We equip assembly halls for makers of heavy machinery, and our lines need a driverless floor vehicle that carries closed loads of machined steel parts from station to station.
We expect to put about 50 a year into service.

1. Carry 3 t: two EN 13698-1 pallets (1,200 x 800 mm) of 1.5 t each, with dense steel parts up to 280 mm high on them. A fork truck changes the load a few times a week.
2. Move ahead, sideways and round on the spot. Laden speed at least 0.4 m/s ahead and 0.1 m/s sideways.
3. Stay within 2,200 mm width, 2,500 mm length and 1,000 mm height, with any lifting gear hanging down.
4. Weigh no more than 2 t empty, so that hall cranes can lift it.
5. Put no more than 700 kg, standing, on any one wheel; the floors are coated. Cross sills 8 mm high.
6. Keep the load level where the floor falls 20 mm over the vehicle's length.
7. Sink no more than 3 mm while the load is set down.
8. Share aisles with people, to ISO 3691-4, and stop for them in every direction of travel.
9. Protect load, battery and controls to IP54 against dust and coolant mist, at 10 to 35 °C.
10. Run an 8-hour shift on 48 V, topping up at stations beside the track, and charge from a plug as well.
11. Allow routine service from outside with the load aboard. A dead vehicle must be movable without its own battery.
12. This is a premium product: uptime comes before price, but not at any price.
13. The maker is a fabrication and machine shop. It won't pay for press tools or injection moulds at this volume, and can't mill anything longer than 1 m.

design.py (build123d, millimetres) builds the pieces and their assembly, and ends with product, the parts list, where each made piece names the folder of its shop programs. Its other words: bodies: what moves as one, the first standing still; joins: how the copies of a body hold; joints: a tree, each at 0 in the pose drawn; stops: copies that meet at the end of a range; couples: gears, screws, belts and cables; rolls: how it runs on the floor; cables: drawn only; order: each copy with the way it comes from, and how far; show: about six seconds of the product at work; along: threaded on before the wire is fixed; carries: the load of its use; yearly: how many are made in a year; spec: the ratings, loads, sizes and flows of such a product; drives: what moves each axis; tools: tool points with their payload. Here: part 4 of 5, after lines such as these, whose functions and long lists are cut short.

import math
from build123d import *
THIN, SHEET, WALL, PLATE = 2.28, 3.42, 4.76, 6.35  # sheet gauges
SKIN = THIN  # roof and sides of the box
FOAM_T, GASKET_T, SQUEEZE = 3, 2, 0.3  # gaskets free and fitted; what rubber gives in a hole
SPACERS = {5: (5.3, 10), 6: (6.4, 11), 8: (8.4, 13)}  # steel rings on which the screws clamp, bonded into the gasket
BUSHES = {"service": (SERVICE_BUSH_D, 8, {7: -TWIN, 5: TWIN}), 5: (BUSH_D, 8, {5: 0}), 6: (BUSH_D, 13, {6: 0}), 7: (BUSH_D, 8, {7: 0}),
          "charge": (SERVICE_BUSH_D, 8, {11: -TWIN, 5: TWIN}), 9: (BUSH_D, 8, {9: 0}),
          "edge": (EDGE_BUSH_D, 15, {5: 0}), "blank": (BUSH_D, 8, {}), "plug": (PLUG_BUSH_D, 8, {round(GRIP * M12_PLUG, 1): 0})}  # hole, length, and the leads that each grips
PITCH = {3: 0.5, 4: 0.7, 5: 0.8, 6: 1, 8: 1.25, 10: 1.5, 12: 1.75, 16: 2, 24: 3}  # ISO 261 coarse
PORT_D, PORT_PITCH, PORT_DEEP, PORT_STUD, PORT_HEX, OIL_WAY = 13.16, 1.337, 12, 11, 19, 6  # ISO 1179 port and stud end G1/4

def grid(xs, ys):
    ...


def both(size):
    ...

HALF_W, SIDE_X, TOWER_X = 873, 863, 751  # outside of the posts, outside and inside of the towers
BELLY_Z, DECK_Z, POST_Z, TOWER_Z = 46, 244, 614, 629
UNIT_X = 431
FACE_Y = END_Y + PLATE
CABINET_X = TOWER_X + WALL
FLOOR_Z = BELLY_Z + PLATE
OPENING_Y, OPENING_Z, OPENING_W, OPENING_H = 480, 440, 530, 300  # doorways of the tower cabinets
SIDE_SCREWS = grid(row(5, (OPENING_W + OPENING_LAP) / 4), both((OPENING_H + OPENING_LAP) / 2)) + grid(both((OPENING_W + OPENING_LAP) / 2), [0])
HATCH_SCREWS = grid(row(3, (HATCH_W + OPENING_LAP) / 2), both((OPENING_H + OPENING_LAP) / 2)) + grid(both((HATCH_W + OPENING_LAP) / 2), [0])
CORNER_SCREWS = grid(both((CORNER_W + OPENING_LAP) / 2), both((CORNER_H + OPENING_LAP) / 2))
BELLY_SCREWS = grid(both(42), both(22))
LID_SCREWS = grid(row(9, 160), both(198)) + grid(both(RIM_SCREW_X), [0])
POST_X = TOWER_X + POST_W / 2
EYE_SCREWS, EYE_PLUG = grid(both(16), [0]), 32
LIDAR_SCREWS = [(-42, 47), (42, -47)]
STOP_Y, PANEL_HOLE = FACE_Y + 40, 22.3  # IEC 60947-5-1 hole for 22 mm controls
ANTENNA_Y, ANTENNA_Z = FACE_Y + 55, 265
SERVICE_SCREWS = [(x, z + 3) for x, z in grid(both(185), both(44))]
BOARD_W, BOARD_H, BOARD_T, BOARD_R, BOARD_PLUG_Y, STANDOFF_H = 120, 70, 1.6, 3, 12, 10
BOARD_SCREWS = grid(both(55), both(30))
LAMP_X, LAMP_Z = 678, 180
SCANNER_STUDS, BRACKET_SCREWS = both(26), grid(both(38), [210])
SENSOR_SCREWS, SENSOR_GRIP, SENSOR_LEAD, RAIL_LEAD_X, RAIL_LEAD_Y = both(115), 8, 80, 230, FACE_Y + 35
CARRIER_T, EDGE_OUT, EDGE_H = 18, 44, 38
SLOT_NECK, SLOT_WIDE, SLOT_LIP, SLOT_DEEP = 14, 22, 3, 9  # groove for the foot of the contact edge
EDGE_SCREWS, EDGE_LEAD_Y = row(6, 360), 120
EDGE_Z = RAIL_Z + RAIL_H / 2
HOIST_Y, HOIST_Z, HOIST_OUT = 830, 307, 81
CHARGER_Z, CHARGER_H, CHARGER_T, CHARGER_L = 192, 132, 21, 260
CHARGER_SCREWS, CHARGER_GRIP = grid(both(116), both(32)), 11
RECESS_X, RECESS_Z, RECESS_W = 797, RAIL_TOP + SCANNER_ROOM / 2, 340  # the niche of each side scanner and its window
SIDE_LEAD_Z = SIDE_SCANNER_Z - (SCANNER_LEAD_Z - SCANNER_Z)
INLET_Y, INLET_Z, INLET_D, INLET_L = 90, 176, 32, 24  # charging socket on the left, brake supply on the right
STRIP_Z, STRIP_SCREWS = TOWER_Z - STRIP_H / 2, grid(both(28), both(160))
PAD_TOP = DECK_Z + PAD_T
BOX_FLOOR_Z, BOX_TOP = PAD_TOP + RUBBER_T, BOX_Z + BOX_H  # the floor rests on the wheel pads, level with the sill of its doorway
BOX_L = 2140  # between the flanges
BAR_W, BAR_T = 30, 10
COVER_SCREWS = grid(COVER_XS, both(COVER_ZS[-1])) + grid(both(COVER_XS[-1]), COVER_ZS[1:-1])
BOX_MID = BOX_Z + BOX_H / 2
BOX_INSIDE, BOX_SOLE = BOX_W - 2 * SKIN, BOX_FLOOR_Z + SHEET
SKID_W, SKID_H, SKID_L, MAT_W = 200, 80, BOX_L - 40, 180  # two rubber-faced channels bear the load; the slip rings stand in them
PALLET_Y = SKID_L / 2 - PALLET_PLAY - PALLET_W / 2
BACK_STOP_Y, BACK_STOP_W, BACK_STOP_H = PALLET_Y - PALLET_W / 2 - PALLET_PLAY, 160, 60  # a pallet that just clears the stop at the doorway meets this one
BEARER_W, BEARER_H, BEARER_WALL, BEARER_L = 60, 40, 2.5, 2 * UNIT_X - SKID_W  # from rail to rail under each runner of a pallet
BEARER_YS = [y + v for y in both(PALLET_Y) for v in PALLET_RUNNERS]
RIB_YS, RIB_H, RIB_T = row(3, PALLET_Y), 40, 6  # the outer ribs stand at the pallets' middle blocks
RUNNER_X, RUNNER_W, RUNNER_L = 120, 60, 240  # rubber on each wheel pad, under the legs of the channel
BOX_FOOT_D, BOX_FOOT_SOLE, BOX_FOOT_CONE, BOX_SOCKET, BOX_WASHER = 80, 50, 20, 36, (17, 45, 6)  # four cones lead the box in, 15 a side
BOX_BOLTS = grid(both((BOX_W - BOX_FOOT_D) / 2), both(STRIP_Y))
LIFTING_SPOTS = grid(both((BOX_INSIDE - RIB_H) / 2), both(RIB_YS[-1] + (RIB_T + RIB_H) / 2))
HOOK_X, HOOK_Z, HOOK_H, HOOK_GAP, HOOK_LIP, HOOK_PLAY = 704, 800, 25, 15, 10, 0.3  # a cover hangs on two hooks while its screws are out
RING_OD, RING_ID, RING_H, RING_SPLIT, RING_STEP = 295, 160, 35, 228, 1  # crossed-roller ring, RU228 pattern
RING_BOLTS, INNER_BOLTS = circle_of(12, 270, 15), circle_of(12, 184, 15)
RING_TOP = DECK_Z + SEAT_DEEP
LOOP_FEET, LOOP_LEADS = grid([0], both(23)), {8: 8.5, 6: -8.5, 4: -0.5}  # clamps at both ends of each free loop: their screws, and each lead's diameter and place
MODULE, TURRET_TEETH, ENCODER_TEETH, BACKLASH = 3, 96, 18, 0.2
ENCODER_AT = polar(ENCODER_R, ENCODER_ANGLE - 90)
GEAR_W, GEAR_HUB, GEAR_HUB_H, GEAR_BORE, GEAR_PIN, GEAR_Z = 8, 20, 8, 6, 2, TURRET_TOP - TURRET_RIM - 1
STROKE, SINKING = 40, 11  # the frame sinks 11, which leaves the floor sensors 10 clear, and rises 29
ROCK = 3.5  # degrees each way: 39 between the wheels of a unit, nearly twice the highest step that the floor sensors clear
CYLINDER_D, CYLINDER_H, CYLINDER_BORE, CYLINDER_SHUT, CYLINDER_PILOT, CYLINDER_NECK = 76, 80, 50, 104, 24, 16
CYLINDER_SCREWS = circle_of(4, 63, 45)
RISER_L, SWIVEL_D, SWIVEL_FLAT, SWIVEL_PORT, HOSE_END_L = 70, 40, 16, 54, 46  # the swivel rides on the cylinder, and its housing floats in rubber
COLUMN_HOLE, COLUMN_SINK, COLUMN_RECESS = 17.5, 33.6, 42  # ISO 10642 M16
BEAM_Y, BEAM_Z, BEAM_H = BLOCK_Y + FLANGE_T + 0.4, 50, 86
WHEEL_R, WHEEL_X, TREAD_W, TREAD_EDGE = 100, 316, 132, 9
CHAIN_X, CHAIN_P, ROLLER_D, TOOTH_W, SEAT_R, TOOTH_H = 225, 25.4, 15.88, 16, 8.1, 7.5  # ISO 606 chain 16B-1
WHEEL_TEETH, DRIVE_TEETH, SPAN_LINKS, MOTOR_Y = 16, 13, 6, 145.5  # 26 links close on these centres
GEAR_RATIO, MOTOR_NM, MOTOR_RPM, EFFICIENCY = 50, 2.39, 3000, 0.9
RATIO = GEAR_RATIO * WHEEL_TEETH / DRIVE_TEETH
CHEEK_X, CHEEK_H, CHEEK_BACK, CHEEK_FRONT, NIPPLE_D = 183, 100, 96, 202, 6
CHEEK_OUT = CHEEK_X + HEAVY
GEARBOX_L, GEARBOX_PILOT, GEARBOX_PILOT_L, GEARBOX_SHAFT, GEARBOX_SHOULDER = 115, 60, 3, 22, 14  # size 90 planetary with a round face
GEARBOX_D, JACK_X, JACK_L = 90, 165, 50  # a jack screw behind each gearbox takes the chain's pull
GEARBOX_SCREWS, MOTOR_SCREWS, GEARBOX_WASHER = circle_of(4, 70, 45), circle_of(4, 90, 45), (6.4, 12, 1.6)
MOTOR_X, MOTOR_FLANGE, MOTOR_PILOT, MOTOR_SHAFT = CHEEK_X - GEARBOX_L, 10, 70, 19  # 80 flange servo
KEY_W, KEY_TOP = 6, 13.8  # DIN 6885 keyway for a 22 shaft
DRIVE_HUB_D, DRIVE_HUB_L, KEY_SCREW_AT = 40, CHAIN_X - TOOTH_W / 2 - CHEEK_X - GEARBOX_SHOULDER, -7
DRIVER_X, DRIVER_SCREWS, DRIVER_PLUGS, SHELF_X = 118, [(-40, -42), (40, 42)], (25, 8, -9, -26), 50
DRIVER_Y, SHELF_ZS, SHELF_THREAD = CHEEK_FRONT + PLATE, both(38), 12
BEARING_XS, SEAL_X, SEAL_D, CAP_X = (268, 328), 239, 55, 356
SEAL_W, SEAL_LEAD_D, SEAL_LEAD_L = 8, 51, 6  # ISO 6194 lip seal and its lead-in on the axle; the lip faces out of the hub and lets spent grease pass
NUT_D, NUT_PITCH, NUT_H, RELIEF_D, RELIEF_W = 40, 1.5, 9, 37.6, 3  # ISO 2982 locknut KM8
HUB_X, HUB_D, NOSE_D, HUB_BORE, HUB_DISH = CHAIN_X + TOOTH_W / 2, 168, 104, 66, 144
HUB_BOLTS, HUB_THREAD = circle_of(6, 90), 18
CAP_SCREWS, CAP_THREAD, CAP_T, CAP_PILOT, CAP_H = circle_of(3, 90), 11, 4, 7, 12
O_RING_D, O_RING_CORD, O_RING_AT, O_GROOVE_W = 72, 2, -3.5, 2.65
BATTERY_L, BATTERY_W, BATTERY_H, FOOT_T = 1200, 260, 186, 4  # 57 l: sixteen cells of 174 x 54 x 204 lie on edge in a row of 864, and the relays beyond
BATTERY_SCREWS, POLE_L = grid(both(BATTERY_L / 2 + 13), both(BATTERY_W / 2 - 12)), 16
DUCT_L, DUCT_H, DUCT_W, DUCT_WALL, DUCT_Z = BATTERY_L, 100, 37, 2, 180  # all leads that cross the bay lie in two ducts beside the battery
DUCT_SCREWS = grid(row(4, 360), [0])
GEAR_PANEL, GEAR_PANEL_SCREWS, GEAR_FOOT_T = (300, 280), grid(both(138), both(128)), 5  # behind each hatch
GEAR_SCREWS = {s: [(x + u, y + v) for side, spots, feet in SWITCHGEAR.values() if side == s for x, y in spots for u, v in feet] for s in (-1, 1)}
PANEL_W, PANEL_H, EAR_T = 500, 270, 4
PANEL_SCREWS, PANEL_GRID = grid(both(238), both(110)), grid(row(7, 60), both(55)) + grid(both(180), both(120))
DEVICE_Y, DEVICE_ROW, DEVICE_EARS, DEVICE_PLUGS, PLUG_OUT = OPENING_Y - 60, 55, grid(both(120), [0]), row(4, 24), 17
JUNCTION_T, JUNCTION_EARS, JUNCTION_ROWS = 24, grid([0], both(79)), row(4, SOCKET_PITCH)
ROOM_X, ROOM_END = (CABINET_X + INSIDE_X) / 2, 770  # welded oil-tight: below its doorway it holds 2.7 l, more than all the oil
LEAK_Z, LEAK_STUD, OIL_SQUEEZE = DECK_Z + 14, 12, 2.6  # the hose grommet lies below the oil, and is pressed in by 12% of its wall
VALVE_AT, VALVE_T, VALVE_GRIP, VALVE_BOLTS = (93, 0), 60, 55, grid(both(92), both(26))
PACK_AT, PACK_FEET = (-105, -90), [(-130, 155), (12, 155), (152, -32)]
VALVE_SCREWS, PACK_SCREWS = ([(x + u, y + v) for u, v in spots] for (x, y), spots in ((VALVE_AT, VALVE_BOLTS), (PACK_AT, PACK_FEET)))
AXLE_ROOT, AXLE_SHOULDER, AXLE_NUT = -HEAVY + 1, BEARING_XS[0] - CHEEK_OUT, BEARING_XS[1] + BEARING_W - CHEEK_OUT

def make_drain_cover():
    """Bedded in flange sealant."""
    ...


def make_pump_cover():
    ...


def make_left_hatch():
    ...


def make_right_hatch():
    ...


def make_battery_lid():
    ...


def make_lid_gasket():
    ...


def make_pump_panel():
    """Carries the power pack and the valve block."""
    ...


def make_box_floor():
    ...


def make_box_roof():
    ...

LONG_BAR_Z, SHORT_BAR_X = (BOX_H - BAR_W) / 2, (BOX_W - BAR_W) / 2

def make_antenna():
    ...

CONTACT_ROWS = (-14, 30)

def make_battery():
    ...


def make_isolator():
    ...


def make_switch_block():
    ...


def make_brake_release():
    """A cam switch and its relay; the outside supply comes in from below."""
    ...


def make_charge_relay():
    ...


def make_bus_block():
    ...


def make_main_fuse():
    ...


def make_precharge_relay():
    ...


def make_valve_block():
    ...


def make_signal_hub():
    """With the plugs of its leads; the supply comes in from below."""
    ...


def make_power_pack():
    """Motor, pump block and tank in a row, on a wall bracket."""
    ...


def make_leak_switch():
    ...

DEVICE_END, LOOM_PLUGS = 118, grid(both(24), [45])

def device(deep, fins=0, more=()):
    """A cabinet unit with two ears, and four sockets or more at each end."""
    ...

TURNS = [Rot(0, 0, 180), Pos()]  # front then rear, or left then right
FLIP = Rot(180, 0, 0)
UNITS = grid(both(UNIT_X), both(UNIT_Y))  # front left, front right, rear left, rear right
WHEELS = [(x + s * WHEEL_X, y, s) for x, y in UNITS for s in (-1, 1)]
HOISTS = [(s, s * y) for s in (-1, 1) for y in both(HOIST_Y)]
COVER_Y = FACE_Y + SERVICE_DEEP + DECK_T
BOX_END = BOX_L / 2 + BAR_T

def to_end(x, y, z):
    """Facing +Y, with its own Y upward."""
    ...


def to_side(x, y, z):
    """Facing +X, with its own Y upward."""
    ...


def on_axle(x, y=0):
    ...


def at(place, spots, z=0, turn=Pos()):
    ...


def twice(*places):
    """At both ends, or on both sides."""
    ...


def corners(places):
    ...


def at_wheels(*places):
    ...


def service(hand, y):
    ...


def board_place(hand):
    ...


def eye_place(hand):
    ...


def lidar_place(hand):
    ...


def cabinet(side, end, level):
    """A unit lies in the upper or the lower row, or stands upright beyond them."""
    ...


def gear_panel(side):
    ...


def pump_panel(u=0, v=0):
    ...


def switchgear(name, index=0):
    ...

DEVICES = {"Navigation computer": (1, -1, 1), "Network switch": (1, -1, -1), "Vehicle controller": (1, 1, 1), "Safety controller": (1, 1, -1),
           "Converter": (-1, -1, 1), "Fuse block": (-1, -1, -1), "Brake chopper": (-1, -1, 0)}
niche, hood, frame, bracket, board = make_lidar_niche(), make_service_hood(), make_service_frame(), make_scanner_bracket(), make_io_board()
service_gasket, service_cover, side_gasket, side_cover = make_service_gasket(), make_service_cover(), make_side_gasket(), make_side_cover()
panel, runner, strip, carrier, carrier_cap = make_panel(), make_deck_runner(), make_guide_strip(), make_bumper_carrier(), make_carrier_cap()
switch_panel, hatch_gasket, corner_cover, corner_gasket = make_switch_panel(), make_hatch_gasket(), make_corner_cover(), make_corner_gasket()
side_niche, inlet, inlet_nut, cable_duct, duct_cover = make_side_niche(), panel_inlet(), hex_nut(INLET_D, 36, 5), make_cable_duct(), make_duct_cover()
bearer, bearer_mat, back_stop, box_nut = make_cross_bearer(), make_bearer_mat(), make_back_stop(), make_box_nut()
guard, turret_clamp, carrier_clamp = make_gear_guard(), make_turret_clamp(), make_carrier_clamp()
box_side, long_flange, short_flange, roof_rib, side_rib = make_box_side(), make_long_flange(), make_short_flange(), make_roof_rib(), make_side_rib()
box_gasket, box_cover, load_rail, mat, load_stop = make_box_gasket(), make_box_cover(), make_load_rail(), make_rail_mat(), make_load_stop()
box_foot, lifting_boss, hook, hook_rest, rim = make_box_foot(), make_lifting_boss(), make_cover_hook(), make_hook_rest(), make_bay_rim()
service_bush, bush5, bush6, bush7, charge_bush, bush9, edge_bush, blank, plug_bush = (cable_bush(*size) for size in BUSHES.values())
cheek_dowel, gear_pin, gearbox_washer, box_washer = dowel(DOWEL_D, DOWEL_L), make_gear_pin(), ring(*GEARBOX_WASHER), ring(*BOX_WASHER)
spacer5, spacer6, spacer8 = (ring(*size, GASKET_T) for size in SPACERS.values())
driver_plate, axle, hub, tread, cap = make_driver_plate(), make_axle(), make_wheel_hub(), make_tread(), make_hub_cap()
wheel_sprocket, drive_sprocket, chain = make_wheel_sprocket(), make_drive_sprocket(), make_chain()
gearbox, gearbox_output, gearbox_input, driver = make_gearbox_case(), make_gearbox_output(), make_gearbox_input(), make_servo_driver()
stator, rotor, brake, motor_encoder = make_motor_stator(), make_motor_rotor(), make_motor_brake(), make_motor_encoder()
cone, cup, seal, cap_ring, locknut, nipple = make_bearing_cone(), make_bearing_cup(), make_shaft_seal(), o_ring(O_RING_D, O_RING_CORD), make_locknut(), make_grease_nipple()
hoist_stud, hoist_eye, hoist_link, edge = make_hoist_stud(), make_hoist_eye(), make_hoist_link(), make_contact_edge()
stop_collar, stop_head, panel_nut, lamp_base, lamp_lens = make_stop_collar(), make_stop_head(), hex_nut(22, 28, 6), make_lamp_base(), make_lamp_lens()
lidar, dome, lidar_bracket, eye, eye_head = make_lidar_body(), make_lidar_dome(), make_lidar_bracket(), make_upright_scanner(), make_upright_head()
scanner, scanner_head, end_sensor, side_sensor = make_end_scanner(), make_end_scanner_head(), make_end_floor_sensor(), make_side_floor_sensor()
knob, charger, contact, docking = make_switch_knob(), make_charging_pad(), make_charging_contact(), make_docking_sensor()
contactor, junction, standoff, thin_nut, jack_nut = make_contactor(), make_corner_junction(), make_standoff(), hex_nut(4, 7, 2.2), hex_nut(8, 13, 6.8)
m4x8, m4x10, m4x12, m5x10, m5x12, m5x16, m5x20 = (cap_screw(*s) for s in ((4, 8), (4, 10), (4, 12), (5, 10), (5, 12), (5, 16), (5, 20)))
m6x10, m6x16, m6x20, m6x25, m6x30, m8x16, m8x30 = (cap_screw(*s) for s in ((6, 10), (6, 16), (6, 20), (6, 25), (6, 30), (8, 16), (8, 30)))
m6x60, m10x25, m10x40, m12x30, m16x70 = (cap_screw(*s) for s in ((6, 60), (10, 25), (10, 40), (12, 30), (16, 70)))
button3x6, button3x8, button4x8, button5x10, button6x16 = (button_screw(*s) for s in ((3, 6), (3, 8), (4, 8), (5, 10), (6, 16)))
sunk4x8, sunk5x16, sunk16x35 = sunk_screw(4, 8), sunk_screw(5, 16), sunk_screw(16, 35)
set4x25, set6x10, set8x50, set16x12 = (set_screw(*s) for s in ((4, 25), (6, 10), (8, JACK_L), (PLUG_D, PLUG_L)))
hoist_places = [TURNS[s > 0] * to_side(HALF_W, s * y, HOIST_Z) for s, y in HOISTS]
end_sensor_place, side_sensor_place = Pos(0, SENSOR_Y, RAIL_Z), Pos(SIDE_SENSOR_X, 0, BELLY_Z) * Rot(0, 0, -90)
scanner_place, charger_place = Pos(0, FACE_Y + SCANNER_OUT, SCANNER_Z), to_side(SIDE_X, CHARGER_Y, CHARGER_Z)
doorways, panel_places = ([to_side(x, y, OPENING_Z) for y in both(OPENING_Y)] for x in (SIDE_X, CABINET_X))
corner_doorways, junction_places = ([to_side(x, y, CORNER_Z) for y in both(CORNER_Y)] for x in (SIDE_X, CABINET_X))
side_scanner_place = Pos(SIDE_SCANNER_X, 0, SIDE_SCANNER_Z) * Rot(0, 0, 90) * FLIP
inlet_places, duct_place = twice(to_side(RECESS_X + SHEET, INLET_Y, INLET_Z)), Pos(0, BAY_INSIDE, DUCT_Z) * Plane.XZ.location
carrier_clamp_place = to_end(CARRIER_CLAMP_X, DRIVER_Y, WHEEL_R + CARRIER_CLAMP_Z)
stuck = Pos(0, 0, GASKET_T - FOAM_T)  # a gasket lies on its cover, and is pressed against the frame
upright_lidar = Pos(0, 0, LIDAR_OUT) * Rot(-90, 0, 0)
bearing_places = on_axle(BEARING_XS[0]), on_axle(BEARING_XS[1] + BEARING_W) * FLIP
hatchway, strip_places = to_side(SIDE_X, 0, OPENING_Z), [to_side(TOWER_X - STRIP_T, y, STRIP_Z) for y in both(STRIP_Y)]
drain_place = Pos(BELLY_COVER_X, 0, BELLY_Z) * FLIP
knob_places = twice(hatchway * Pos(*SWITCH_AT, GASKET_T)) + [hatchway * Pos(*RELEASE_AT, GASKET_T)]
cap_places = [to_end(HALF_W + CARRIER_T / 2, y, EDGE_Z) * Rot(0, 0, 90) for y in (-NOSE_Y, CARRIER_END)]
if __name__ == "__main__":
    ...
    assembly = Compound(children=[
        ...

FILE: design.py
        *[p * tread for p in at_wheels(on_axle(HUB_X))],  # Tread
        *[p * cone for p in at_wheels(*bearing_places)],  # Bearing cone
        *[p * cup for p in at_wheels(*bearing_places)],  # Bearing cup
        *[p * seal for p in at_wheels(on_axle(SEAL_X + SEAL_W) * FLIP)],  # Shaft seal
        *[p * locknut for p in at_wheels(on_axle(CHEEK_OUT + AXLE_NUT))],  # Wheel nut
        *[p * cap for p in at_wheels(on_axle(CAP_X))],  # Hub cap
        *[p * cap_ring for p in at_wheels(on_axle(CAP_X + O_RING_AT))],  # Cap O-ring
        *[p * m5x12 for p in at_wheels(*at(on_axle(CAP_X), CAP_SCREWS, CAP_T))],  # Cap screw
        *[p * wheel_sprocket for p in at_wheels(on_axle(HUB_X - TOOTH_W))],  # Wheel sprocket
        *[p * m8x30 for p in at_wheels(*at(on_axle(HUB_X - TOOTH_W), HUB_BOLTS, 0, FLIP))],  # Sprocket screw
        *[p * chain for p in at_wheels(on_axle(CHAIN_X))],  # Chain
        *[p * drive_sprocket for p in at_wheels(on_axle(HUB_X - TOOTH_W, MOTOR_Y))],  # Drive sprocket
        *[p * set6x10 for p in at_wheels(on_axle(HUB_X - TOOTH_W, MOTOR_Y) * to_side(KEY_TOP + 9.7, 0, KEY_SCREW_AT))],  # Key screw
        *[p * gearbox for p in at_wheels(on_axle(CHEEK_X, MOTOR_Y))],  # Gearbox case
        *[p * gearbox_output for p in at_wheels(on_axle(CHEEK_X, MOTOR_Y))],  # Gearbox output
        *[p * gearbox_input for p in at_wheels(on_axle(CHEEK_X, MOTOR_Y))],  # Gearbox input
        *[p * gearbox_washer for p in at_wheels(*at(on_axle(CHEEK_OUT, MOTOR_Y), GEARBOX_SCREWS))],  # Gearbox washer
        *[p * m6x30 for p in at_wheels(*at(on_axle(CHEEK_OUT, MOTOR_Y), GEARBOX_SCREWS, GEARBOX_WASHER[2]))],  # Gearbox screw
        *[p * set8x50 for p in at_wheels(to_end(JACK_X, MOTOR_Y - GEARBOX_D / 2 - JACK_L, WHEEL_R) * FLIP)],  # Jack screw
        *[p * jack_nut for p in at_wheels(to_end(JACK_X, BEAM_Y, WHEEL_R) * FLIP)],  # Jack nut
        *[p * stator for p in at_wheels(on_axle(MOTOR_X, MOTOR_Y))],  # Motor stator
        *[p * rotor for p in at_wheels(on_axle(MOTOR_X, MOTOR_Y))],  # Motor rotor
        *[p * brake for p in at_wheels(on_axle(MOTOR_X, MOTOR_Y))],  # Motor brake
        *[p * motor_encoder for p in at_wheels(on_axle(MOTOR_X, MOTOR_Y))],  # Motor encoder
        *[p * m5x20 for p in at_wheels(*at(on_axle(MOTOR_X, MOTOR_Y), MOTOR_SCREWS, -MOTOR_FLANGE, FLIP))],  # Motor screw
        *[p * driver for p in at_wheels(to_end(DRIVER_X, DRIVER_Y, WHEEL_R))],  # Servo driver
        *[p * m4x8 for p in at_wheels(*at(to_end(DRIVER_X, DRIVER_Y, WHEEL_R), DRIVER_SCREWS, 3))],  # Driver screw
        *[p * carrier_clamp for p in at_wheels(carrier_clamp_place)],  # Carrier clamp
        *[p * m5x10 for p in at_wheels(*at(carrier_clamp_place, LOOP_FEET, GEAR_FOOT_T))],  # Carrier clamp screw

        drain_place * make_drain_cover(),  # Drain cover-1
        *[p * sunk4x8 for p in at(drain_place, BELLY_SCREWS, SHEET)],  # Drain screw
        Pos(0, 0, FLOOR_Z) * make_battery(),  # Battery-1
        *[p * m6x10 for p in at(Pos(), BATTERY_SCREWS, FLOOR_Z + FOOT_T)],  # Battery screw
        *[p * cable_duct for p in twice(duct_place)],  # Cable duct
        *[p * duct_cover for p in twice(duct_place)],  # Duct cover
        *[p * button4x8 for p in twice(*at(duct_place, DUCT_SCREWS, DUCT_WALL))],  # Duct screw
        Pos(0, 0, DECK_Z) * stuck * make_lid_gasket(),  # Lid gasket-1
        *[p * spacer5 for p in at(Pos(), LID_SCREWS, DECK_Z)],  # Lid spacer
        Pos(0, 0, DECK_Z + GASKET_T) * make_battery_lid(),  # Battery lid-1
        *[p * button5x10 for p in at(Pos(), LID_SCREWS, DECK_Z + GASKET_T + THIN)],  # Lid screw

        *[p * switch_panel for p in twice(to_side(CABINET_X, 0, OPENING_Z))],  # Switch panel
        *[p * m5x12 for p in twice(*at(gear_panel(1), GEAR_PANEL_SCREWS))],  # Switch panel screw
        switchgear("Isolator") * make_isolator(),  # Isolator-1
        switchgear("Main fuse") * make_main_fuse(),  # Main fuse-1
        *[switchgear("Contactor", k) * contactor for k in (0, 1)],  # Contactor
        switchgear("Precharge relay") * make_precharge_relay(),  # Precharge relay-1
        switchgear("Bus block") * make_bus_block(),  # Bus block-1
        switchgear("Charge relay") * make_charge_relay(),  # Charge relay-1
        switchgear("Switch block") * make_switch_block(),  # Switch block-1
        switchgear("Brake release") * make_brake_release(),  # Brake release-1
        switchgear("Signal hub") * make_signal_hub(),  # Signal hub-1
        *[p * m5x10 for side, spots in GEAR_SCREWS.items() for p in at(gear_panel(side), spots, GEAR_FOOT_T)],  # Switchgear screw
        TURNS[0] * hatchway * Pos(0, 0, GASKET_T) * make_left_hatch(),  # Left hatch-1
        hatchway * Pos(0, 0, GASKET_T) * make_right_hatch(),  # Right hatch-1
        *[p * stuck * hatch_gasket for p in twice(hatchway)],  # Hatch gasket
        *[p * spacer5 for p in twice(*at(hatchway, HATCH_SCREWS))],  # Hatch spacer
        *[p * button5x10 for p in twice(*at(hatchway, HATCH_SCREWS, GASKET_T + THIN))],  # Hatch screw

        pump_panel() * Pos(0, 0, -PLATE) * make_pump_panel(),  # Pump panel-1
        *[p * m5x12 for p in at(pump_panel(), PANEL_SCREWS)],  # Pump panel screw
        pump_panel(*PACK_AT) * make_power_pack(),  # Power pack-1
        *[p * m6x10 for p in at(pump_panel(), PACK_SCREWS, GEAR_FOOT_T)],  # Bay screw
        pump_panel(*VALVE_AT) * make_valve_block(),  # Valve block-1
        *[p * m6x60 for p in at(pump_panel(), VALVE_SCREWS, VALVE_GRIP)],  # Valve screw
        to_end(-ROOM_X, ROOM_END, LEAK_Z) * FLIP * make_leak_switch(),  # Leak switch-1
        twice(*doorways)[0] * Pos(0, 0, GASKET_T) * make_pump_cover(),  # Pump cover-1

        *[p * panel for p in twice(*panel_places)[1:]],  # Panel
        *[q * m5x10 for p in twice(*panel_places)[1:] for q in at(p, PANEL_SCREWS, WALL)],  # Panel screw
        cabinet(*DEVICES["Navigation computer"]) * device(62, fins=12),  # Navigation computer-1
        cabinet(*DEVICES["Network switch"]) * device(38),  # Network switch-1
        cabinet(*DEVICES["Vehicle controller"]) * device(46),  # Vehicle controller-1
        cabinet(*DEVICES["Safety controller"]) * device(70),  # Safety controller-1
        cabinet(*DEVICES["Converter"]) * device(52, fins=12),  # Converter-1
        cabinet(*DEVICES["Fuse block"]) * device(58, more=LOOM_PLUGS),  # Fuse block-1
        cabinet(*DEVICES["Brake chopper"]) * device(44, fins=10),  # Brake chopper-1
        *[p * m4x8 for where in DEVICES.values() for p in at(cabinet(*where), DEVICE_EARS, EAR_T)],  # Device screw

        *[p * junction for p in twice(*junction_places)],  # Corner junction
        *[q * m4x8 for p in twice(*junction_places) for q in at(p, JUNCTION_EARS, EAR_T)],  # Junction screw
        *[p * Pos(0, 0, GASKET_T) * side_cover for p in twice(*doorways)[1:]],  # Side cover
        *[p * stuck * side_gasket for p in twice(*doorways)],  # Side gasket
        *[q * spacer5 for p in twice(*doorways) for q in at(p, SIDE_SCREWS)],  # Side spacer
        *[q * button5x10 for p in twice(*doorways) for q in at(p, SIDE_SCREWS, GASKET_T + THIN)],  # Side screw
        *[p * Pos(0, 0, GASKET_T) * corner_cover for p in twice(*corner_doorways)],  # Corner cover
        *[p * stuck * corner_gasket for p in twice(*corner_doorways)],  # Corner gasket
        *[q * spacer5 for p in twice(*corner_doorways) for q in at(p, CORNER_SCREWS)],  # Corner spacer
        *[q * button5x10 for p in twice(*corner_doorways) for q in at(p, CORNER_SCREWS, GASKET_T + THIN)],  # Corner screw

        *[p * standoff for p in corners(lambda s: at(service(s, FACE_Y), BOARD_SCREWS))],  # Standoff
        *[p * board for p in corners(lambda s: [board_place(s)])],  # IO board
        *[p * button3x6 for p in corners(lambda s: at(board_place(s), BOARD_SCREWS, BOARD_T))],  # Board screw
        *[p * stuck * service_gasket for p in corners(lambda s: [service(s, COVER_Y)])],  # Service gasket
        *[p * service_cover for p in corners(lambda s: [service(s, COVER_Y + GASKET_T)])],  # Service cover
        *[p * spacer6 for p in corners(lambda s: at(service(s, COVER_Y), SERVICE_SCREWS))],  # Service spacer
        *[p * button6x16 for p in corners(lambda s: at(service(s, COVER_Y), SERVICE_SCREWS, GASKET_T + PLATE))],  # Service screw
        *[p * lamp_base for p in corners(lambda s: [to_end(s * LAMP_X, FACE_Y, LAMP_Z)])],  # Lamp base
        *[p * lamp_lens for p in corners(lambda s: [to_end(s * LAMP_X, FACE_Y, LAMP_Z)])],  # Lamp lens
        *[p * bracket for p in twice(to_end(0, FACE_Y, 0))],  # Scanner bracket
        *[p * m5x12 for p in twice(*at(to_end(0, FACE_Y, 0), BRACKET_SCREWS, PLATE))],  # Bracket screw
        *[p * scanner for p in twice(scanner_place)],  # End scanner
        *[p * scanner_head for p in twice(scanner_place)],  # End scanner head
        *[p * set4x25 for p in twice(*at(scanner_place, grid(SCANNER_STUDS, [0]), -17, FLIP))],  # Scanner stud
        *[p * thin_nut for p in twice(*at(scanner_place, grid(SCANNER_STUDS, [0]), -PLATE, FLIP))],  # Scanner nut
        *[p * plug_bush for p in twice(to_side(RECESS_X + SHEET, 0, SIDE_LEAD_Z))],  # Niche bush
        *[p * scanner for p in twice(side_scanner_place)],  # Side scanner
        *[p * scanner_head for p in twice(side_scanner_place)],  # Side scanner head
        *[p * m4x10 for p in twice(*at(side_scanner_place, grid(SCANNER_STUDS, [0]), -SHEET, FLIP))],  # Side scanner screw
        inlet_places[0] * inlet,  # Charging socket-1
        inlet_places[0] * Pos(0, 0, -SHEET) * FLIP * inlet_nut,  # Socket nut-1
        inlet_places[1] * inlet,  # Recovery inlet-1
        inlet_places[1] * Pos(0, 0, -SHEET) * FLIP * inlet_nut,  # Inlet nut-1
        *[p * end_sensor for p in twice(end_sensor_place)],  # End floor sensor
        *[p * side_sensor for p in twice(side_sensor_place)],  # Side floor sensor
        *[q * m4x12 for p in twice(end_sensor_place, side_sensor_place) for q in at(p, grid(SENSOR_SCREWS, [0]), -SENSOR_GRIP, FLIP)],  # Sensor screw

        *[p * lidar_bracket for p in corners(lambda s: [lidar_place(s)])],  # Lidar bracket
        *[p * lidar for p in corners(lambda s: [lidar_place(s) * upright_lidar])],  # Lidar body
        *[p * dome for p in corners(lambda s: [lidar_place(s) * upright_lidar])],  # Lidar dome
        *[p * m4x8 for p in corners(lambda s: at(lidar_place(s), LIDAR_SCREWS, 4))],  # Lidar screw
        *[p * eye for p in corners(lambda s: [eye_place(s)])],  # Upright scanner
        *[p * eye_head for p in corners(lambda s: [eye_place(s)])],  # Upright scanner head
        *[p * button3x8 for p in corners(lambda s: at(eye_place(s), EYE_SCREWS, SHEET))],  # Upright screw
        *[p * stop_collar for p in corners(lambda s: [Pos(s * POST_X, STOP_Y, POST_Z)])],  # Stop collar
        *[p * stop_head for p in corners(lambda s: [Pos(s * POST_X, STOP_Y, POST_Z)])],  # Stop head
        *[p * panel_nut for p in corners(lambda s: [Pos(s * POST_X, STOP_Y, POST_Z - SHEET) * FLIP])],  # Stop nut
        to_side(HALF_W, -ANTENNA_Y, ANTENNA_Z) * make_antenna(),  # Antenna-1

        *[p * carrier for p in twice(to_side(HALF_W, 0, EDGE_Z))],  # Bumper carrier
        *[p * carrier_cap for p in twice(*cap_places)],  # Carrier cap
        *[p * sunk5x16 for p in twice(*at(to_side(HALF_W, 0, EDGE_Z), grid(EDGE_SCREWS, [0]), CARRIER_T - SLOT_DEEP))],  # Carrier screw
        *[p * edge for p in twice(to_side(HALF_W, 0, EDGE_Z))],  # Contact edge
        *[p * Pos(0, 0, THIN) * knob for p in knob_places],  # Switch knob
        *[p * FLIP * panel_nut for p in knob_places],  # Switch nut
        *[p * charger for p in twice(charger_place)],  # Charging pad
        *[p * contact for p in twice(*at(charger_place, grid([0], CONTACT_ROWS)))],  # Charging contact
        *[p * docking for p in twice(charger_place * Pos(0, 12 - CHARGER_H / 2, CHARGER_T))],  # Docking sensor
        *[p * m5x16 for p in twice(*at(charger_place, CHARGER_SCREWS, CHARGER_GRIP))],  # Charger screw
        *[p * hoist_stud for p in hoist_places],  # Hoist stud
        *[p * hoist_eye for p in hoist_places],  # Hoist eye
        *[p * Pos(0, 0, HOIST_OUT) * (FLIP if y > 0 else Pos()) * hoist_link for p, (s, y) in zip(hoist_places, HOISTS)],  # Hoist link

        *[p * runner for p in at_wheels(Pos(RUNNER_X, 0, PAD_TOP))],  # Deck runner
        *[p * strip for p in twice(*strip_places)],  # Guide strip
        *[q * sunk4x8 for p in twice(*strip_places) for q in at(p, STRIP_SCREWS, 0, FLIP)],  # Strip screw
        Pos(0, 0, BOX_FLOOR_Z) * Rot(0, 0, 90) * make_box_floor(),  # Box floor-1
        *[p * box_foot for p in at(Pos(), BOX_BOLTS, DECK_Z)],  # Box foot
        *[Pos(x, 0, BOX_SOLE) * load_rail for x in both(UNIT_X)],  # Load rail
        *[Pos(x, 0, 0) * p * load_stop for x in both(UNIT_X) for p in twice(to_end(0, SKID_L / 2, BOX_SOLE))],  # Load stop
        *[Pos(x, 0, 0) * p * back_stop for x in both(UNIT_X) for p in twice(to_end(0, BACK_STOP_Y - BAR_T, BOX_SOLE + SKID_H + BACK_STOP_H / 2))],  # Back stop
        *[p * mat for p in at(Pos(), grid(both(UNIT_X), both(PALLET_Y)), BOX_SOLE + SKID_H, Rot(0, 0, 90))],  # Rail mat
        *[to_side(0, y, BOX_SOLE + SKID_H - BEARER_H / 2) * bearer for y in BEARER_YS],  # Cross bearer
        *[Pos(0, y, BOX_SOLE + SKID_H) * bearer_mat for y in BEARER_YS],  # Bearer mat
        *[p * box_side for p in twice(to_side(BOX_INSIDE / 2, 0, (BOX_FLOOR_Z + BOX_TOP) / 2))],  # Box side
        *[p * side_rib for p in twice(*(to_end(BOX_INSIDE / 2, y - WALL / 2, BOX_SOLE) for y in RIB_YS))],  # Side rib
        *[to_end(0, y - RIB_T / 2, BOX_TOP - SKIN - RIB_H / 2) * roof_rib for y in RIB_YS],  # Roof rib
        *[p * lifting_boss for p in at(Pos(), LIFTING_SPOTS, BOX_TOP - SKIN - RIB_H)],  # Lifting boss
        Pos(0, 0, BOX_TOP - SKIN) * Rot(0, 0, 90) * make_box_roof(),  # Box roof-1
        *[p * long_flange for p in twice(*(to_end(0, BOX_L / 2, BOX_MID) * q for q in twice(Pos(0, LONG_BAR_Z, 0))))],  # Long flange
        *[p * short_flange for p in twice(*(to_end(0, BOX_L / 2, BOX_MID) * Rot(0, 0, 90) * q for q in twice(Pos(0, SHORT_BAR_X, 0))))],  # Short flange
        *[p * hook_rest for p in corners(lambda s: [to_end(s * (SHORT_BAR_X - BAR_W), BOX_L / 2, HOOK_Z - BAR_W / 2)])],  # Hook rest
        *[p * box_washer for p in at(Pos(), BOX_BOLTS, BOX_SOLE)],  # Box washer
        *[p * m16x70 for p in at(Pos(), BOX_BOLTS, BOX_SOLE + BOX_WASHER[2])],  # Box bolt
        *[p * stuck * box_gasket for p in twice(to_end(0, BOX_END, BOX_MID))],  # Box gasket
        *[p * spacer8 for p in twice(*at(to_end(0, BOX_END, BOX_MID), COVER_SCREWS))],  # Box spacer
        *[p * box_cover for p in twice(to_end(0, BOX_END + GASKET_T, BOX_MID))],  # Box cover
        *[p * hook for p in corners(lambda s: [to_side(s * HOOK_X + PLATE / 2, BOX_END + GASKET_T, HOOK_Z + HOOK_PLAY) * Rot(0, 180, 0)])],  # Cover hook
        *[p * m8x16 for p in twice(*at(to_end(0, BOX_END, BOX_MID), COVER_SCREWS, GASKET_T + WALL))],  # Cover screw
    ])


# ================================================================ pieces
YELLOW, GREY, DARK, BLACK = "#bcbc26 paint", "#a2a6ab paint", "#45433a plastic", "blackened steel"
S235, S355, C45, CASE_STEEL, ALLOY_STEEL = "mild steel S235", "structural steel S355", "steel C45", "case-hardening steel 16MnCr5", "alloy steel 42CrMo4"


def made(material, finish, *names):
    return {name: {"folder": name.lower().replace(" ", "_"), "material": material, "finish": finish} for name in names}


def standard(kind, *names, finish="zinc steel"):
    return {name: {"bought": kind, "finish": finish} for name in names}


def unit(kind, *parts):
    """The parts of one bought unit: (name, finish, grams, threads...)."""
    return {name: {"bought": kind, "finish": finish, "grams": grams, "threads": sum(threads, [])} for name, finish, grams, *threads in parts}


def bushes(size, *names, rubber="EPDM"):
    hole, length, bores = BUSHES[size]
    kind = f"{rubber} rubber cable bush for a {hole} hole, {length} long, " + (f"slit, for leads of {' and '.join(map(str, bores))}" if bores else "blind")
    return {name: {"bought": kind, "finish": "black rubber", "material": f"rubber {rubber}", "grams": round(hole**2 / 100)} for name in names}


def spacers(size, *names):
    kind = "spacer washer {} x {} x {}".format(*SPACERS[size], GASKET_T)
    return {name: {"bought": kind, "finish": "zinc steel", "material": S235, "grams": 1} for name in names}


def thread(size, z0, z1, spots=((0, 0),), pitch=None, male=False):
    return [{"male": male, "d": size, "pitch": pitch or PITCH[size], "from": [x, y, z0], "to": [x, y, z1]} for x, y in spots]


def port(z, male=False):
    """G1/4, downward from z."""
    return thread(PORT_D, z, z - (PORT_STUD if male else PORT_DEEP), pitch=PORT_PITCH, male=male)


SIDE_PORT = [{"male": False, "d": PORT_D, "pitch": PORT_PITCH, "from": [0, -SWIVEL_FLAT, SWIVEL_PORT], "to": [0, PORT_DEEP - SWIVEL_FLAT, SWIVEL_PORT]}]
PIECES = {
    **made(S235, YELLOW, "Battery tray", "Deck plate", "Bay rim", "Wheel pad", "Spine", "Inner wall", "Diaphragm", "Bulkhead", "Side wall", "Sill", "Hoist boss", "Base rail",
           "Corner plate", "Left post face", "Right post face", "Inner cheek", "Outer cheek", "Antenna cheek", "Lidar niche", "Service hood", "Service frame",
           "Service cover", "Side cover", "Left hatch", "Right hatch", "Battery lid", "Scanner bracket", "Partition", "End partition", "Conduit", "Side niche",
           "Box nut", "Pump cover", "Corner cover"),
    **made(S235, GREY, "Box floor", "Box foot", "Load rail", "Load stop", "Box side", "Box roof", "Side rib", "Roof rib", "Lifting boss", "Long flange", "Short flange", "Hook rest",
           "Cross bearer", "Back stop"),
    **made("aluminium 5052-H32", GREY, "Box cover", "Cover hook"),
    **made("aluminium 6063-T6", "aluminium", "Bumper carrier"),
    **made("aluminium 5052-H32", "aluminium", "Carrier cap"),
    **made(S235, "zinc steel", "Panel", "Switch panel", "Pump panel", "Drain cover", "Gear guard"),
    **made("foam", "black rubber", "Service gasket", "Side gasket", "Hatch gasket", "Corner gasket", "Lid gasket", "Box gasket"),
    **made("rubber CR", "black rubber", "Deck runner", "Rail mat", "Bearer mat"),
    **made("acetal (POM)", "black plastic", "Guide strip"),
    **made(S355, "#6e6c24 paint", "Carrier beam", "Carrier cheek", "Driver plate"),
    **made(C45, BLACK, "Turret", "Lift block", "Wheel hub", "Wheel sprocket", "Drive sprocket"),
    **made(CASE_STEEL, "steel", "Rocker pin"),
    **made(ALLOY_STEEL, "steel", "Axle"),
    **made(ALLOY_STEEL, BLACK, "Rocker stop"),
    **made(ALLOY_STEEL, "chrome", "Guide column"),
    **made("aluminium 6061-T6", "aluminium", "Hub cap"),
    **made("acetal (POM)", "white plastic", "Encoder gear"),
    **made("rubber", "#a08a10 rubber", "Tread"),
    **made("FR4", "green plastic", "IO board"),

    **unit("sealed crossed-roller slewing bearing 160 x 295 x 35", ("Outer ring", "steel", 5900),
           ("Inner ring", "steel", 5500, thread(10, -RING_H - RING_STEP, 24 - RING_H - RING_STEP, INNER_BOLTS))),
    **unit("through-bore slip ring 50 x 142 x 100 with flange, 2 x 80 A and 16 x 2 A, IP65", ("Slip ring stator", "aluminium", 2100), ("Slip ring rotor", "aluminium", 1300)),
    **unit("hydraulic extension G1/4 male and female, 70 long, 350 bar, with ISO 1179-2 seal", ("Oil riser", "zinc steel", 150, port(0, male=True), port(RISER_L))),
    **unit("hydraulic elbow swivel G1/4, ball bearing, 300 bar", ("Swivel spindle", "zinc steel", 80, port(0, male=True)), ("Swivel housing", "zinc steel", 420, SIDE_PORT)),
    **unit("stud coupling G1/4 with crimped end for a DN4 hose, 300 bar", ("Hose end", "zinc steel", 65, port(0, male=True))),
    **unit("multiturn absolute safety encoder 38 mm, CANopen Safety, PL d, 24 V, IP65, cross-drilled shaft", ("Steering encoder", "black plastic", 110), ("Encoder shaft", "steel", 15)),
    **unit("wrapped plain bush ISO 3547, 40 x 44 x 50, steel-backed, self-lubricating PTFE lining", ("Guide bush", "steel", 100)),
    **unit("wrapped flanged plain bush ISO 3547, 30 x 34 x 26, steel-backed, self-lubricating PTFE lining", ("Pivot bush", "steel", 48)),
    "Column wiper": {"bought": "metal-cased wiper seal 40 x 50 x 5/8 NBR", "finish": "black rubber", "material": "rubber NBR", "grams": 12},
    **unit("short-stroke hydraulic cylinder 50 bore x 40 stroke, 160 bar, with stroke sensor and hose-burst valve",
           ("Cylinder barrel", BLACK, 1950, thread(6, 0, -14, CYLINDER_SCREWS), port(CYLINDER_NECK)), ("Cylinder rod", "chrome", 800, thread(12, 0, 22))),
    **unit("planetary gearbox size 90, two stages, 50:1, 140 N m rated, 224 N m peak",
           ("Gearbox case", BLACK, 2700, thread(6, 0, -14, GEARBOX_SCREWS), thread(5, -GEARBOX_L, 14 - GEARBOX_L, MOTOR_SCREWS)),
           ("Gearbox output", "steel", 1200), ("Gearbox input", "steel", 400)),
    **unit("servo motor 80 flange, 48 V 750 W 19 A, 3000 rpm, with 2.5 N m spring brake 24 V 11 W, release socket with decoupling diodes and 17-bit safety encoder, IP65",
           ("Motor stator", "#2a2a2c paint", 1900), ("Motor rotor", "steel", 950), ("Motor brake", "aluminium", 650), ("Motor encoder", "black plastic", 150)),
    **unit("servo driver 48 V, 20 A rated and 60 A peak, CANopen Safety, safe stop 1 and safely limited speed, brake output, IP65", ("Servo driver", "#30507a paint", 520)),
    **unit("taper roller bearing 32009 X, 45 x 75 x 20", ("Bearing cone", "steel", 220), ("Bearing cup", "steel", 120)),
    **unit("roller chain 16B-1, 26 links with connecting link", ("Chain", "#6f5a54 paint", 1800)),
    **unit("locknut KM8, M40 x 1.5, self-locking", ("Axle nut", BLACK, 85, thread(NUT_D, 0, NUT_H, pitch=NUT_PITCH))),
    **unit("bearing locknut KM8, M40 x 1.5, self-locking", ("Wheel nut", BLACK, 85, thread(NUT_D, 0, NUT_H, pitch=NUT_PITCH))),
    "Shaft seal": {"bought": "shaft seal 55 x 75 x 8 NBR", "finish": "black rubber", "material": "rubber NBR", "grams": 25},
    **standard("ORING 72x2", "Cap O-ring", finish="black rubber"),
    **unit("grease nipple M6, long neck", ("Grease nipple", BLACK, 5, thread(NIPPLE_D, 0, -5, male=True))),
    **unit("flush grease nipple DIN 3405 M6", ("Flush nipple", BLACK, 2, thread(NIPPLE_D, 0, -5, male=True))),

    **unit("LiFePO4 battery 48 V 200 Ah, 300 A, with management board, thermistors, precharge, main relay, two fused charge ports with their own relay and two lifting eyes",
           ("Battery", "#2d4a68 paint", 95000)),
    **unit("closed relay box with two 80 V 60 A charge relays, each worked by its docking sensor, coils 24 V 2 W", ("Charge relay", "#50545a plastic", 600)),
    **unit("panel charging socket M32, 2 x 60 A and 2 pilot contacts, touch-proof, with screw cap, IP67",
           ("Charging socket", "black plastic", 110, thread(INLET_D, 0, -12, pitch=1.5, male=True)), ("Socket nut", "black plastic", 8, thread(INLET_D, 0, 5, pitch=1.5))),
    **unit("panel inlet M32, 24 V 2 x 10 A, keyed, with screw cap, IP67",
           ("Recovery inlet", "#e0b818 plastic", 80, thread(INLET_D, 0, -12, pitch=1.5, male=True)), ("Inlet nut", "black plastic", 8, thread(INLET_D, 0, 5, pitch=1.5))),
    **unit("wiring duct 100 x 37 with clip-on cover, PVC, 1200 long", ("Cable duct", "#808488 plastic", 560), ("Duct cover", "#808488 plastic", 360)),
    **unit("battery isolator switch 300 A 80 V, base mounted, with auxiliary contact and 6 mm door shaft", ("Isolator", "#50545a plastic", 700)),
    **unit("precharge relay 80 V 20 A with resistor 10 ohm 50 W, coil 24 V 2 W", ("Precharge relay", "aluminium", 220)),
    **unit("48 V distribution block 300 A, drive and standby rails, with branch fuses, control terminals and a pump relay, coil 24 V 2 W", ("Bus block", "#50545a plastic", 1800)),
    **unit("cam switch 24 V 10 A, base mounted, four changeover contacts, with 6 mm door shaft and 10 A relay", ("Brake release", "#e0b818 plastic", 200)),
    **unit("fuse 300 A 80 V in its holder", ("Main fuse", "black plastic", 350)),
    **unit("DC contactor 300 A, coil 24 V 2 W, with mirror contact", ("Contactor", "black plastic", 430)),
    **unit("manifold G1/4 with four raise, four lower and four holding poppet valves 24 V 18 W, all shut without current, hand overrides, eight pressure sensors, "
           "CANopen driver with two-channel shut-off, IP67, and four throttled 320 cm3 diaphragm accumulators precharged to 11.5 bar", ("Valve block", "aluminium", 13100)),
    **unit("24 V, CAN and safety distribution box with 28 M12 sockets at 36 pitch and a power inlet 4 x 8 A", ("Signal hub", "#50545a plastic", 900)),
    **unit("hydraulic power pack 48 V 800 W, 2.4 l/min, relief 160 bar, clear tank 2 l", ("Power pack", "#30343a paint", 9500)),
    **unit("optical level switch 24 V, M12 stud, IP67", ("Leak switch", "#808488 plastic", 15, thread(LEAK_STUD, 0, -12, pitch=1, male=True))),
    **unit("fanless navigation computer 24 V 35 W", ("Navigation computer", "#30343a paint", 1700)),
    **unit("Ethernet switch with WLAN radio 24 V 8 W", ("Network switch", "#30507a paint", 700)),
    **unit("vehicle controller 24 V 10 W with CANopen and relay outputs", ("Vehicle controller", "aluminium", 900)),
    **unit("safety controller 24 V 12 W, PL e, with CANopen Safety, speed monitor, reset input and three 12-pole M12 field sockets", ("Safety controller", "#e0b818 plastic", 1000)),
    **unit("DC/DC converter 48 V to 24 V 25 A", ("Converter", "aluminium", 1300)),
    **unit("electronic fuse block 24 V, 10 x 6 A", ("Fuse block", "#808488 plastic", 550)),
    **unit("brake chopper 48 V 500 W with resistor and thermal cut-out", ("Brake chopper", "aluminium", 1200)),
    **unit("junction box with eight M12 sockets at 36 pitch and Ethernet switch, 24 V", ("Corner junction", "#50545a plastic", 520)),
    **bushes("service", "Service bush"),
    **bushes(5, "Rail bush", "Antenna bush"),
    **bushes(6, "Post bush", "Tray bush"),
    **bushes("plug", "Lidar bush", "Scanner bush", "Niche bush"),
    **bushes(7, "Deck bush"),
    **bushes(7, "Valve bush", rubber="NBR"),
    **bushes(9, "Pump bush", rubber="NBR"),
    **bushes("charge", "Charge bush"),
    **bushes("edge", "Edge bush"),
    **bushes("blank", "Blanking plug"),
    **{name: {"bought": kind, "finish": "black rubber", "material": "rubber NBR", "grams": grams} for name, kind, grams in (
        ("Power grommet", "split cable grommet for a 136 x 24 slot, four leads of 11", 40), ("Signal grommet", "split cable grommet for a 136 x 24 slot, four leads of 5 and 8", 40),
        ("Hose grommet", "split sealing grommet for a 136 x 24 slot, four hoses of 8, oil-tight", 40),
        ("Swivel bush", "rubber grommet for a 50 hole, bore 40", 12))},
    **unit("split clamp for four leads, polypropylene", ("Lead clamp", "black plastic", 45)),
    **unit("split clamp for three leads, polypropylene", ("Turret clamp", "black plastic", 14)),
    **unit("split clamp for two leads, polypropylene", ("Carrier clamp", "black plastic", 20)),
    **spacers(5, "Side spacer", "Hatch spacer", "Corner spacer", "Lid spacer"),
    **spacers(6, "Service spacer"),
    **spacers(8, "Box spacer"),
    **unit("hexagon standoff M3 x 10, male and female", ("Standoff", "brass", 2, thread(3, 0, -5, male=True), thread(3, STANDOFF_H, STANDOFF_H - 6))),

    **unit("LED signal lamp with sounder 24 V 6 W, M20 stud", ("Lamp base", "#38382a plastic", 260, thread(20, 0, -12, pitch=1.5, male=True)), ("Lamp lens", "#8a8d88 plastic", 120)),
    **unit("safety laser scanner 24 V 6 W", ("End scanner", GREY, 650, thread(4, 0, 9, grid(SCANNER_STUDS, [0]))), ("End scanner head", "#9a9ea2 plastic", 90)),
    **unit("safety laser scanner 24 V 6 W", ("Side scanner", GREY, 650, thread(4, 0, 9, grid(SCANNER_STUDS, [0]))), ("Side scanner head", "#9a9ea2 plastic", 90)),
    **unit("3D lidar 24 V 8 W with wall bracket", ("Lidar bracket", "#34362a paint", 130), ("Lidar body", "#b7b3ad paint", 420), ("Lidar dome", "#6c6c70 plastic", 30)),
    **unit("2D laser scanner 24 V 4 W", ("Upright scanner", GREY, 130, thread(3, 0, -8, EYE_SCREWS)), ("Upright scanner head", "#44424a plastic", 20)),
    **unit("floor tag antenna with two channels, 24 V 3 W, IP65", ("End floor sensor", DARK, 700)),
    **unit("floor mark sensor 24 V 2 W", ("Side floor sensor", DARK, 300)),
    **unit("emergency stop button 22 mm, latching, 3 NC contacts, 8-pole M12 socket", ("Stop collar", "#c8c030 plastic", 45, thread(22, 0, -20, pitch=1, male=True)),
           ("Stop head", "#8c2020 plastic", 20), ("Stop nut", "black plastic", 5, thread(22, 0, 6, pitch=1))),
    **unit("WLAN dome antenna, M12 stud", ("Antenna", "#8a9096 plastic", 90, thread(12, 0, -8, pitch=1, male=True))),
    "Contact edge": {"bought": "safety contact edge 38 x 44 with clip foot and end caps, 8k2", "finish": "#585c58 rubber", "material": "rubber EPDM", "grams": 1900},
    **unit("door-coupling handle 48 x 48 for a 6 mm shaft, padlockable, IP65", ("Switch knob", "#77796e plastic", 50, thread(22, 0, -10, pitch=1, male=True)),
           ("Switch nut", "black plastic", 5, thread(22, 0, 6, pitch=1))),
    **unit("cam switch 24 V 10 A, base mounted, standby, run and reset, with 6 mm door shaft", ("Switch block", "#50545a plastic", 140)),
    **unit("charging contact pad 48 V 60 A with docking sensor", ("Charging pad", "#55573f plastic", 800), ("Charging contact", "brass", 160), ("Docking sensor", "#787c76 plastic", 25)),
    **unit("swivel hoist ring M24, 2 t, with oval link", ("Hoist stud", "steel", 660, thread(24, 0, -36, male=True)), ("Hoist eye", "#a82222 paint", 2800), ("Hoist link", "#70746a paint", 910)),

    # Every screw goes in with medium thread locker, which also seals the tapped holes that go through a wall.
    **standard("ISO4762 M4x8", "Driver screw", "Device screw", "Junction screw", "Lidar screw", finish=BLACK),
    **standard("ISO4762 M4x10", "Encoder screw", "Side scanner screw"),
    **standard("ISO4762 M4x12", "Sensor screw"),
    **standard("ISO4762 M5x10", "Panel screw", "Switchgear screw", "Clamp screw", "Guard screw", "Turret clamp screw", "Carrier clamp screw"),
    **standard("ISO4762 M5x12", "Cap screw", "Bracket screw", "Switch panel screw", "Pump panel screw", finish=BLACK),
    **standard("ISO4762 M5x16", "Slip ring screw", "Charger screw"),
    **standard("ISO4762 M5x20", "Motor screw"),
    **standard("ISO4762 M6x10", "Bay screw", "Battery screw"),
    **standard("ISO4762 M6x16", "Shelf screw"),
    **standard("ISO4762 M6x20", "Pin screw"),
    **standard("ISO4762 M6x25", "Cylinder screw"),
    **standard("ISO4762 M6x30", "Gearbox screw"),
    **standard("ISO4762 M6x60", "Valve screw"),
    **standard("ISO7089 M6", "Gearbox washer"),
    **standard("ISO4762 M8x16", "Cover screw", finish=BLACK),
    **standard("ISO4762 M8x30", "Sprocket screw", finish=BLACK),
    **standard("ISO4762 M10x25", "Turret screw", "Cheek screw", finish=BLACK),
    **standard("ISO4762 M10x40", "Ring screw", finish=BLACK),
    **standard("ISO4762 M12x30", "Pad screw", "Rod screw", finish=BLACK),
    **standard("ISO4762 M16x70", "Box bolt"),
    **unit("thick hardened washer DIN 6340, 17 x 45 x 6", ("Box washer", BLACK, 64)),
    **standard("ISO2338 6x20", "Cheek dowel", finish="steel"),
    **unit("slotted spring pin ISO 8752, 2 x 20", ("Gear pin", BLACK, 0.3)),
    **standard("ISO7380 M3x6", "Board screw"),
    **standard("ISO7380 M3x8", "Upright screw"),
    **standard("ISO7380 M4x8", "Duct screw"),
    **standard("ISO7380 M5x10", "Lid screw", "Side screw", "Hatch screw", "Corner screw", finish=BLACK),
    **standard("ISO7380 M6x16", "Service screw", finish=BLACK),
    **standard("ISO10642 M5x16", "Carrier screw"),
    **standard("ISO10642 M4x8", "Strip screw", "Drain screw"),
    **unit("countersunk socket screw M16 x 35, class 10.9", ("Column screw", BLACK, 68, thread(16, (16 - COLUMN_SINK) / 2, -35, male=True))),
    **standard("ISO4026 M4x25", "Scanner stud"),
    **standard("ISO4026 M6x10", "Key screw"),
    **standard("ISO4026 M8x50", "Jack screw", finish=BLACK),
    **standard("ISO4026 M16x12", "Axle plug"),
    **standard("ISO4032 M8", "Jack nut"),
    **standard("ISO4035 M4", "Scanner nut"),
}

# ================================================================ bodies, joints and drives
UNIT_NAMES = ["front left", "front right", "rear left", "rear right"]
WHEEL_NAMES = [f"{name} {'outer' if (x > 0) == (s > 0) else 'inner'}" for name, (x, y) in zip(UNIT_NAMES, UNITS) for s in (-1, 1)]
X, Y, Z = Vector(1, 0, 0), Vector(0, 1, 0), Vector(0, 0, 1)


def one(name, index=0):
    return f"{name}-{index + 1}"


def some(name, count, index=0):
    """The index-th set of count copies."""
    return [one(name, index * count + k) for k in range(count)]


def kit(index, *names):
    """The index-th set of each piece; a name stands alone, or with the size of its sets."""
    return [copy for name in names for copy in (some(*name, index) if isinstance(name, tuple) else [one(name, index)])]


def hinge(name, on, moves, point, axis, **more):
    return {"name": name, "type": "hinge", "on": on, "moves": moves, "at": list(point), "axis": list(axis), **more}


BODIES, JOINTS, STOPS, COUPLES, DRIVES = {"frame": [one("Battery tray")]}, [], [], [], []
PISTON_AREA, LIFT = math.pi * CYLINDER_BORE**2 / 4, (-SINKING, STROKE - SINKING)
for i, (name, (x, y)) in enumerate(zip(UNIT_NAMES, UNITS)):
    BODIES[f"{name} turret"] = kit(i, "Turret", "Inner ring", "Slip ring rotor", "Cylinder barrel", "Oil riser", "Swivel spindle", ("Guide column", 2), ("Column screw", 2),
                                   ("Turret screw", 8), ("Cylinder screw", 4), ("Gear guard", 2), ("Guard screw", 4), ("Turret clamp", 2), ("Turret clamp screw", 4))
    BODIES[f"{name} encoder gear"] = kit(i, "Encoder gear", "Encoder shaft", "Gear pin")
    BODIES[f"{name} lift block"] = kit(i, "Lift block", "Cylinder rod", "Rod screw", ("Guide bush", 4), ("Column wiper", 2), ("Pivot bush", 2))
    BODIES[f"{name} carrier"] = kit(i, "Grease nipple", "Flush nipple") + [copy for k in (2 * i, 2 * i + 1) for copy in kit(
        k, "Carrier beam", "Carrier cheek", "Rocker stop", "Driver plate", "Rocker pin", ("Pin screw", 2), "Axle", "Axle plug", "Axle nut", "Wheel nut", ("Bearing cone", 2), "Chain",
        ("Cheek screw", 4), ("Cheek dowel", 4), ("Shelf screw", 2), ("Gearbox washer", 4), "Carrier clamp", ("Carrier clamp screw", 2),
        "Gearbox case", ("Gearbox screw", 4), "Jack screw", "Jack nut", "Motor stator", "Motor brake", "Motor encoder", ("Motor screw", 4), "Servo driver", ("Driver screw", 2))]
    end = math.copysign(1, y)
    JOINTS += [
        hinge(f"{name} steering", "frame", f"{name} turret", (x, y, RING_TOP - RING_H / 2), Z),
        hinge(f"{name} encoder", "frame", f"{name} encoder gear", (x + end * ENCODER_AT[0], y + end * ENCODER_AT[1], GEAR_Z + GEAR_W / 2), Z),
        {"name": f"{name} suspension", "type": "slide", "on": f"{name} turret", "moves": f"{name} lift block", "at": [x, y, WHEEL_R], "axis": list(-Z), "range": LIFT},
        hinge(f"{name} rocker", f"{name} lift block", f"{name} carrier", (x, y, WHEEL_R), Y, range=both(ROCK),
              after={f"{name} suspension": -SINKING}),  # one wheel climbs a step, and the pivot rises with it
    ]
    STOPS += [{"joint": f"{name} suspension", "at": limit, "between": kit(i, "Cylinder rod", "Cylinder barrel")} for limit in LIFT]
    STOPS += [{"joint": f"{name} rocker", "at": limit, "between": [one("Rocker stop", 2 * i + (limit < 0)), one("Lift block", i)]} for limit in both(ROCK)]
    COUPLES += [{"follows": f"{name} encoder", "drive": f"{name} steering", "ratio": -TURRET_TEETH / ENCODER_TEETH, "between": kit(i, "Encoder gear", "Turret")}]
    DRIVES += [{"joint": f"{name} suspension", "by": kit(i, "Cylinder barrel", "Cylinder rod"), "rated": round(10 * PISTON_AREA), "peak": round(16 * PISTON_AREA),
                "speed": 5, "brake": True}]

for k, (name, (x, y, s)) in enumerate(zip(WHEEL_NAMES, WHEELS)):
    on, motor = f"{UNIT_NAMES[k // 2]} carrier", (x - s * (WHEEL_X - CHEEK_X), y + s * MOTOR_Y, WHEEL_R)
    BODIES[f"{name} wheel"] = kit(k, "Wheel hub", "Tread", ("Bearing cup", 2), "Shaft seal", "Wheel sprocket", ("Sprocket screw", 6), "Hub cap", "Cap O-ring", ("Cap screw", 3))
    BODIES[f"{name} sprocket"] = kit(k, "Drive sprocket", "Gearbox output", "Key screw")
    BODIES[f"{name} rotor"] = kit(k, "Motor rotor", "Gearbox input")
    JOINTS += [hinge(f"{name} {part}", on, f"{name} {part}", point, X) for part, point in (("wheel", (x, y, WHEEL_R)), ("sprocket", motor), ("rotor", motor))]
    COUPLES += [{"follows": f"{name} sprocket", "drive": f"{name} wheel", "ratio": WHEEL_TEETH / DRIVE_TEETH,
                 "between": kit(k, "Drive sprocket", "Wheel sprocket"), "belt": one("Chain", k)},
                {"follows": f"{name} rotor", "drive": f"{name} sprocket", "ratio": GEAR_RATIO, "between": kit(k, "Gearbox input", "Gearbox output"), "unit": True}]
    DRIVES += [{"joint": f"{name} wheel", "by": kit(k, "Motor stator", "Motor rotor"), "rated": round(MOTOR_NM * RATIO * EFFICIENCY), "peak": 200,
                "speed": round(6 * MOTOR_RPM / RATIO), "brake": True}]

for i, (s, y) in enumerate(HOISTS):
    BODIES[f"hoist eye {i + 1}"], BODIES[f"hoist link {i + 1}"] = kit(i, "Hoist eye"), kit(i, "Hoist link")
    JOINTS += [hinge(f"hoist swivel {i + 1}", "frame", f"hoist eye {i + 1}", (s * (HALF_W + 12), y, HOIST_Z), X, holds_by="hand"),
               hinge(f"hoist link {i + 1}", f"hoist eye {i + 1}", f"hoist link {i + 1}", (s * (HALF_W + HOIST_OUT), y, HOIST_Z), Y, type="ball", slack=True,
                     holds_by="hand")]

# ================================================================ joins: welds are fillets, MAG on steel and TIG on aluminium
JOINS = []


def join(how, first, *others):
    JOINS.extend([first, other, how] for other in others)


def post_pieces(c):
    return one(("Left post face", "Right post face")[c % 2], c // 2), one("Inner cheek", c), one("Outer cheek", c - 1) if c else one("Antenna cheek"), one("Lidar niche", c)


def lining(kind, index):
    """A cover, its gasket and its spacer rings."""
    covers, screws = COVERS[kind]
    return covers[index], *kit(index, f"{kind} gasket", (f"{kind} spacer", len(screws)))


COVERS = {"Box": (some("Box cover", 2), COVER_SCREWS), "Lid": ([one("Battery lid")], LID_SCREWS), "Hatch": (kit(0, "Left hatch", "Right hatch"), HATCH_SCREWS),
          "Side": (kit(0, "Pump cover", ("Side cover", 3)), SIDE_SCREWS), "Corner": (some("Corner cover", 4), CORNER_SCREWS), "Service": (some("Service cover", 4), SERVICE_SCREWS)}
for kind, (covers, _) in COVERS.items():
    for k in range(len(covers)):
        cover, foam, *rings = lining(kind, k)
        join("glue", foam, cover, *rings)  # each ring is set into its hole with cyanoacrylate, on a pin through the cover
for e in (0, 1):
    join("weld", one("Deck plate", e), one("Battery tray"), *kit(e, "Spine", "Bulkhead", ("Box nut", 2)), *some("Bay rim", 2), *some("Inner wall", 2), *some("Side wall", 2))
    join("weld", one("Bulkhead", e), *kit(e, "Spine", "Base rail", ("Service hood", 2)), *some("Inner wall", 2), *some("Side wall", 2))
    join("weld", one("Battery tray"), *kit(e, "Spine", "Side wall", "Side niche"))
    join("weld", one("Side wall", e), *kit(e, "Inner wall", "Sill", "Side niche", ("Hoist boss", 2)))
    join("weld", one("Inner wall", e), *kit(e, "Bay rim", ("Hoist boss", 2)))
    join("weld", one("Base rail", e), *kit(e, ("Corner plate", 2), ("Service hood", 2), ("Service frame", 2)))
    join("weld", one("Box side", e), one("Box floor"), one("Box roof"), *some("Side rib", 3, e), one("Short flange", 1 - e), one("Short flange", 2 + e))
    join("weld", one("Box floor"), one("Long flange", 2 * e))
    join("weld", one("Box roof"), one("Long flange", 2 * e + 1))
    join("weld", *kit(e, "Load rail", ("Load stop", 2), ("Back stop", 2), ("Side rib", 3)), *some("Cross bearer", len(BEARER_YS)))
    join("weld", *kit(e, "Box cover", ("Cover hook", 2)))
    join("weld", *kit(e, "Bumper carrier", ("Carrier cap", 2)))
    join("glue", one("Load rail", e), *some("Rail mat", 4)[e::2])
    join("press", one("Inner wall", e), *(some("Signal grommet", 2) if e else kit(0, "Power grommet", "Hose grommet")))
    join("press", *kit(e, "Side niche", "Niche bush"))
    join("snap", *kit(e, "Contact edge", "Bumper carrier"))
    join("press", *kit(e, "Bulkhead", ("Service bush", 2), ("Post bush", 4), ("Lidar bush", 2)), one(("Antenna bush", "Blanking plug")[e]))
    join("press", *kit(e, "Deck plate", ("Deck bush", 2)))
    join("press", *kit(e, "Base rail", ("Rail bush", 2)))
    join("press", *kit(e, "Scanner bracket", "Scanner bush"))
    join("press", *kit(e, "Side wall", "Edge bush"))
    join("press", one("Battery tray"), *kit(e, "Tray bush", "Charge bush"))
for k in range(3):
    join("weld", one("Diaphragm", k), one("Deck plate", k // 2), one("Inner wall", k > 0))
for name in ("Partition", "End partition"):
    join("weld", *kit(0, name, "Inner wall", "Side wall", "Conduit"), one("Deck plate", 1))
join("press", *kit(0, "Partition", "Pump bush", ("Valve bush", 2)))
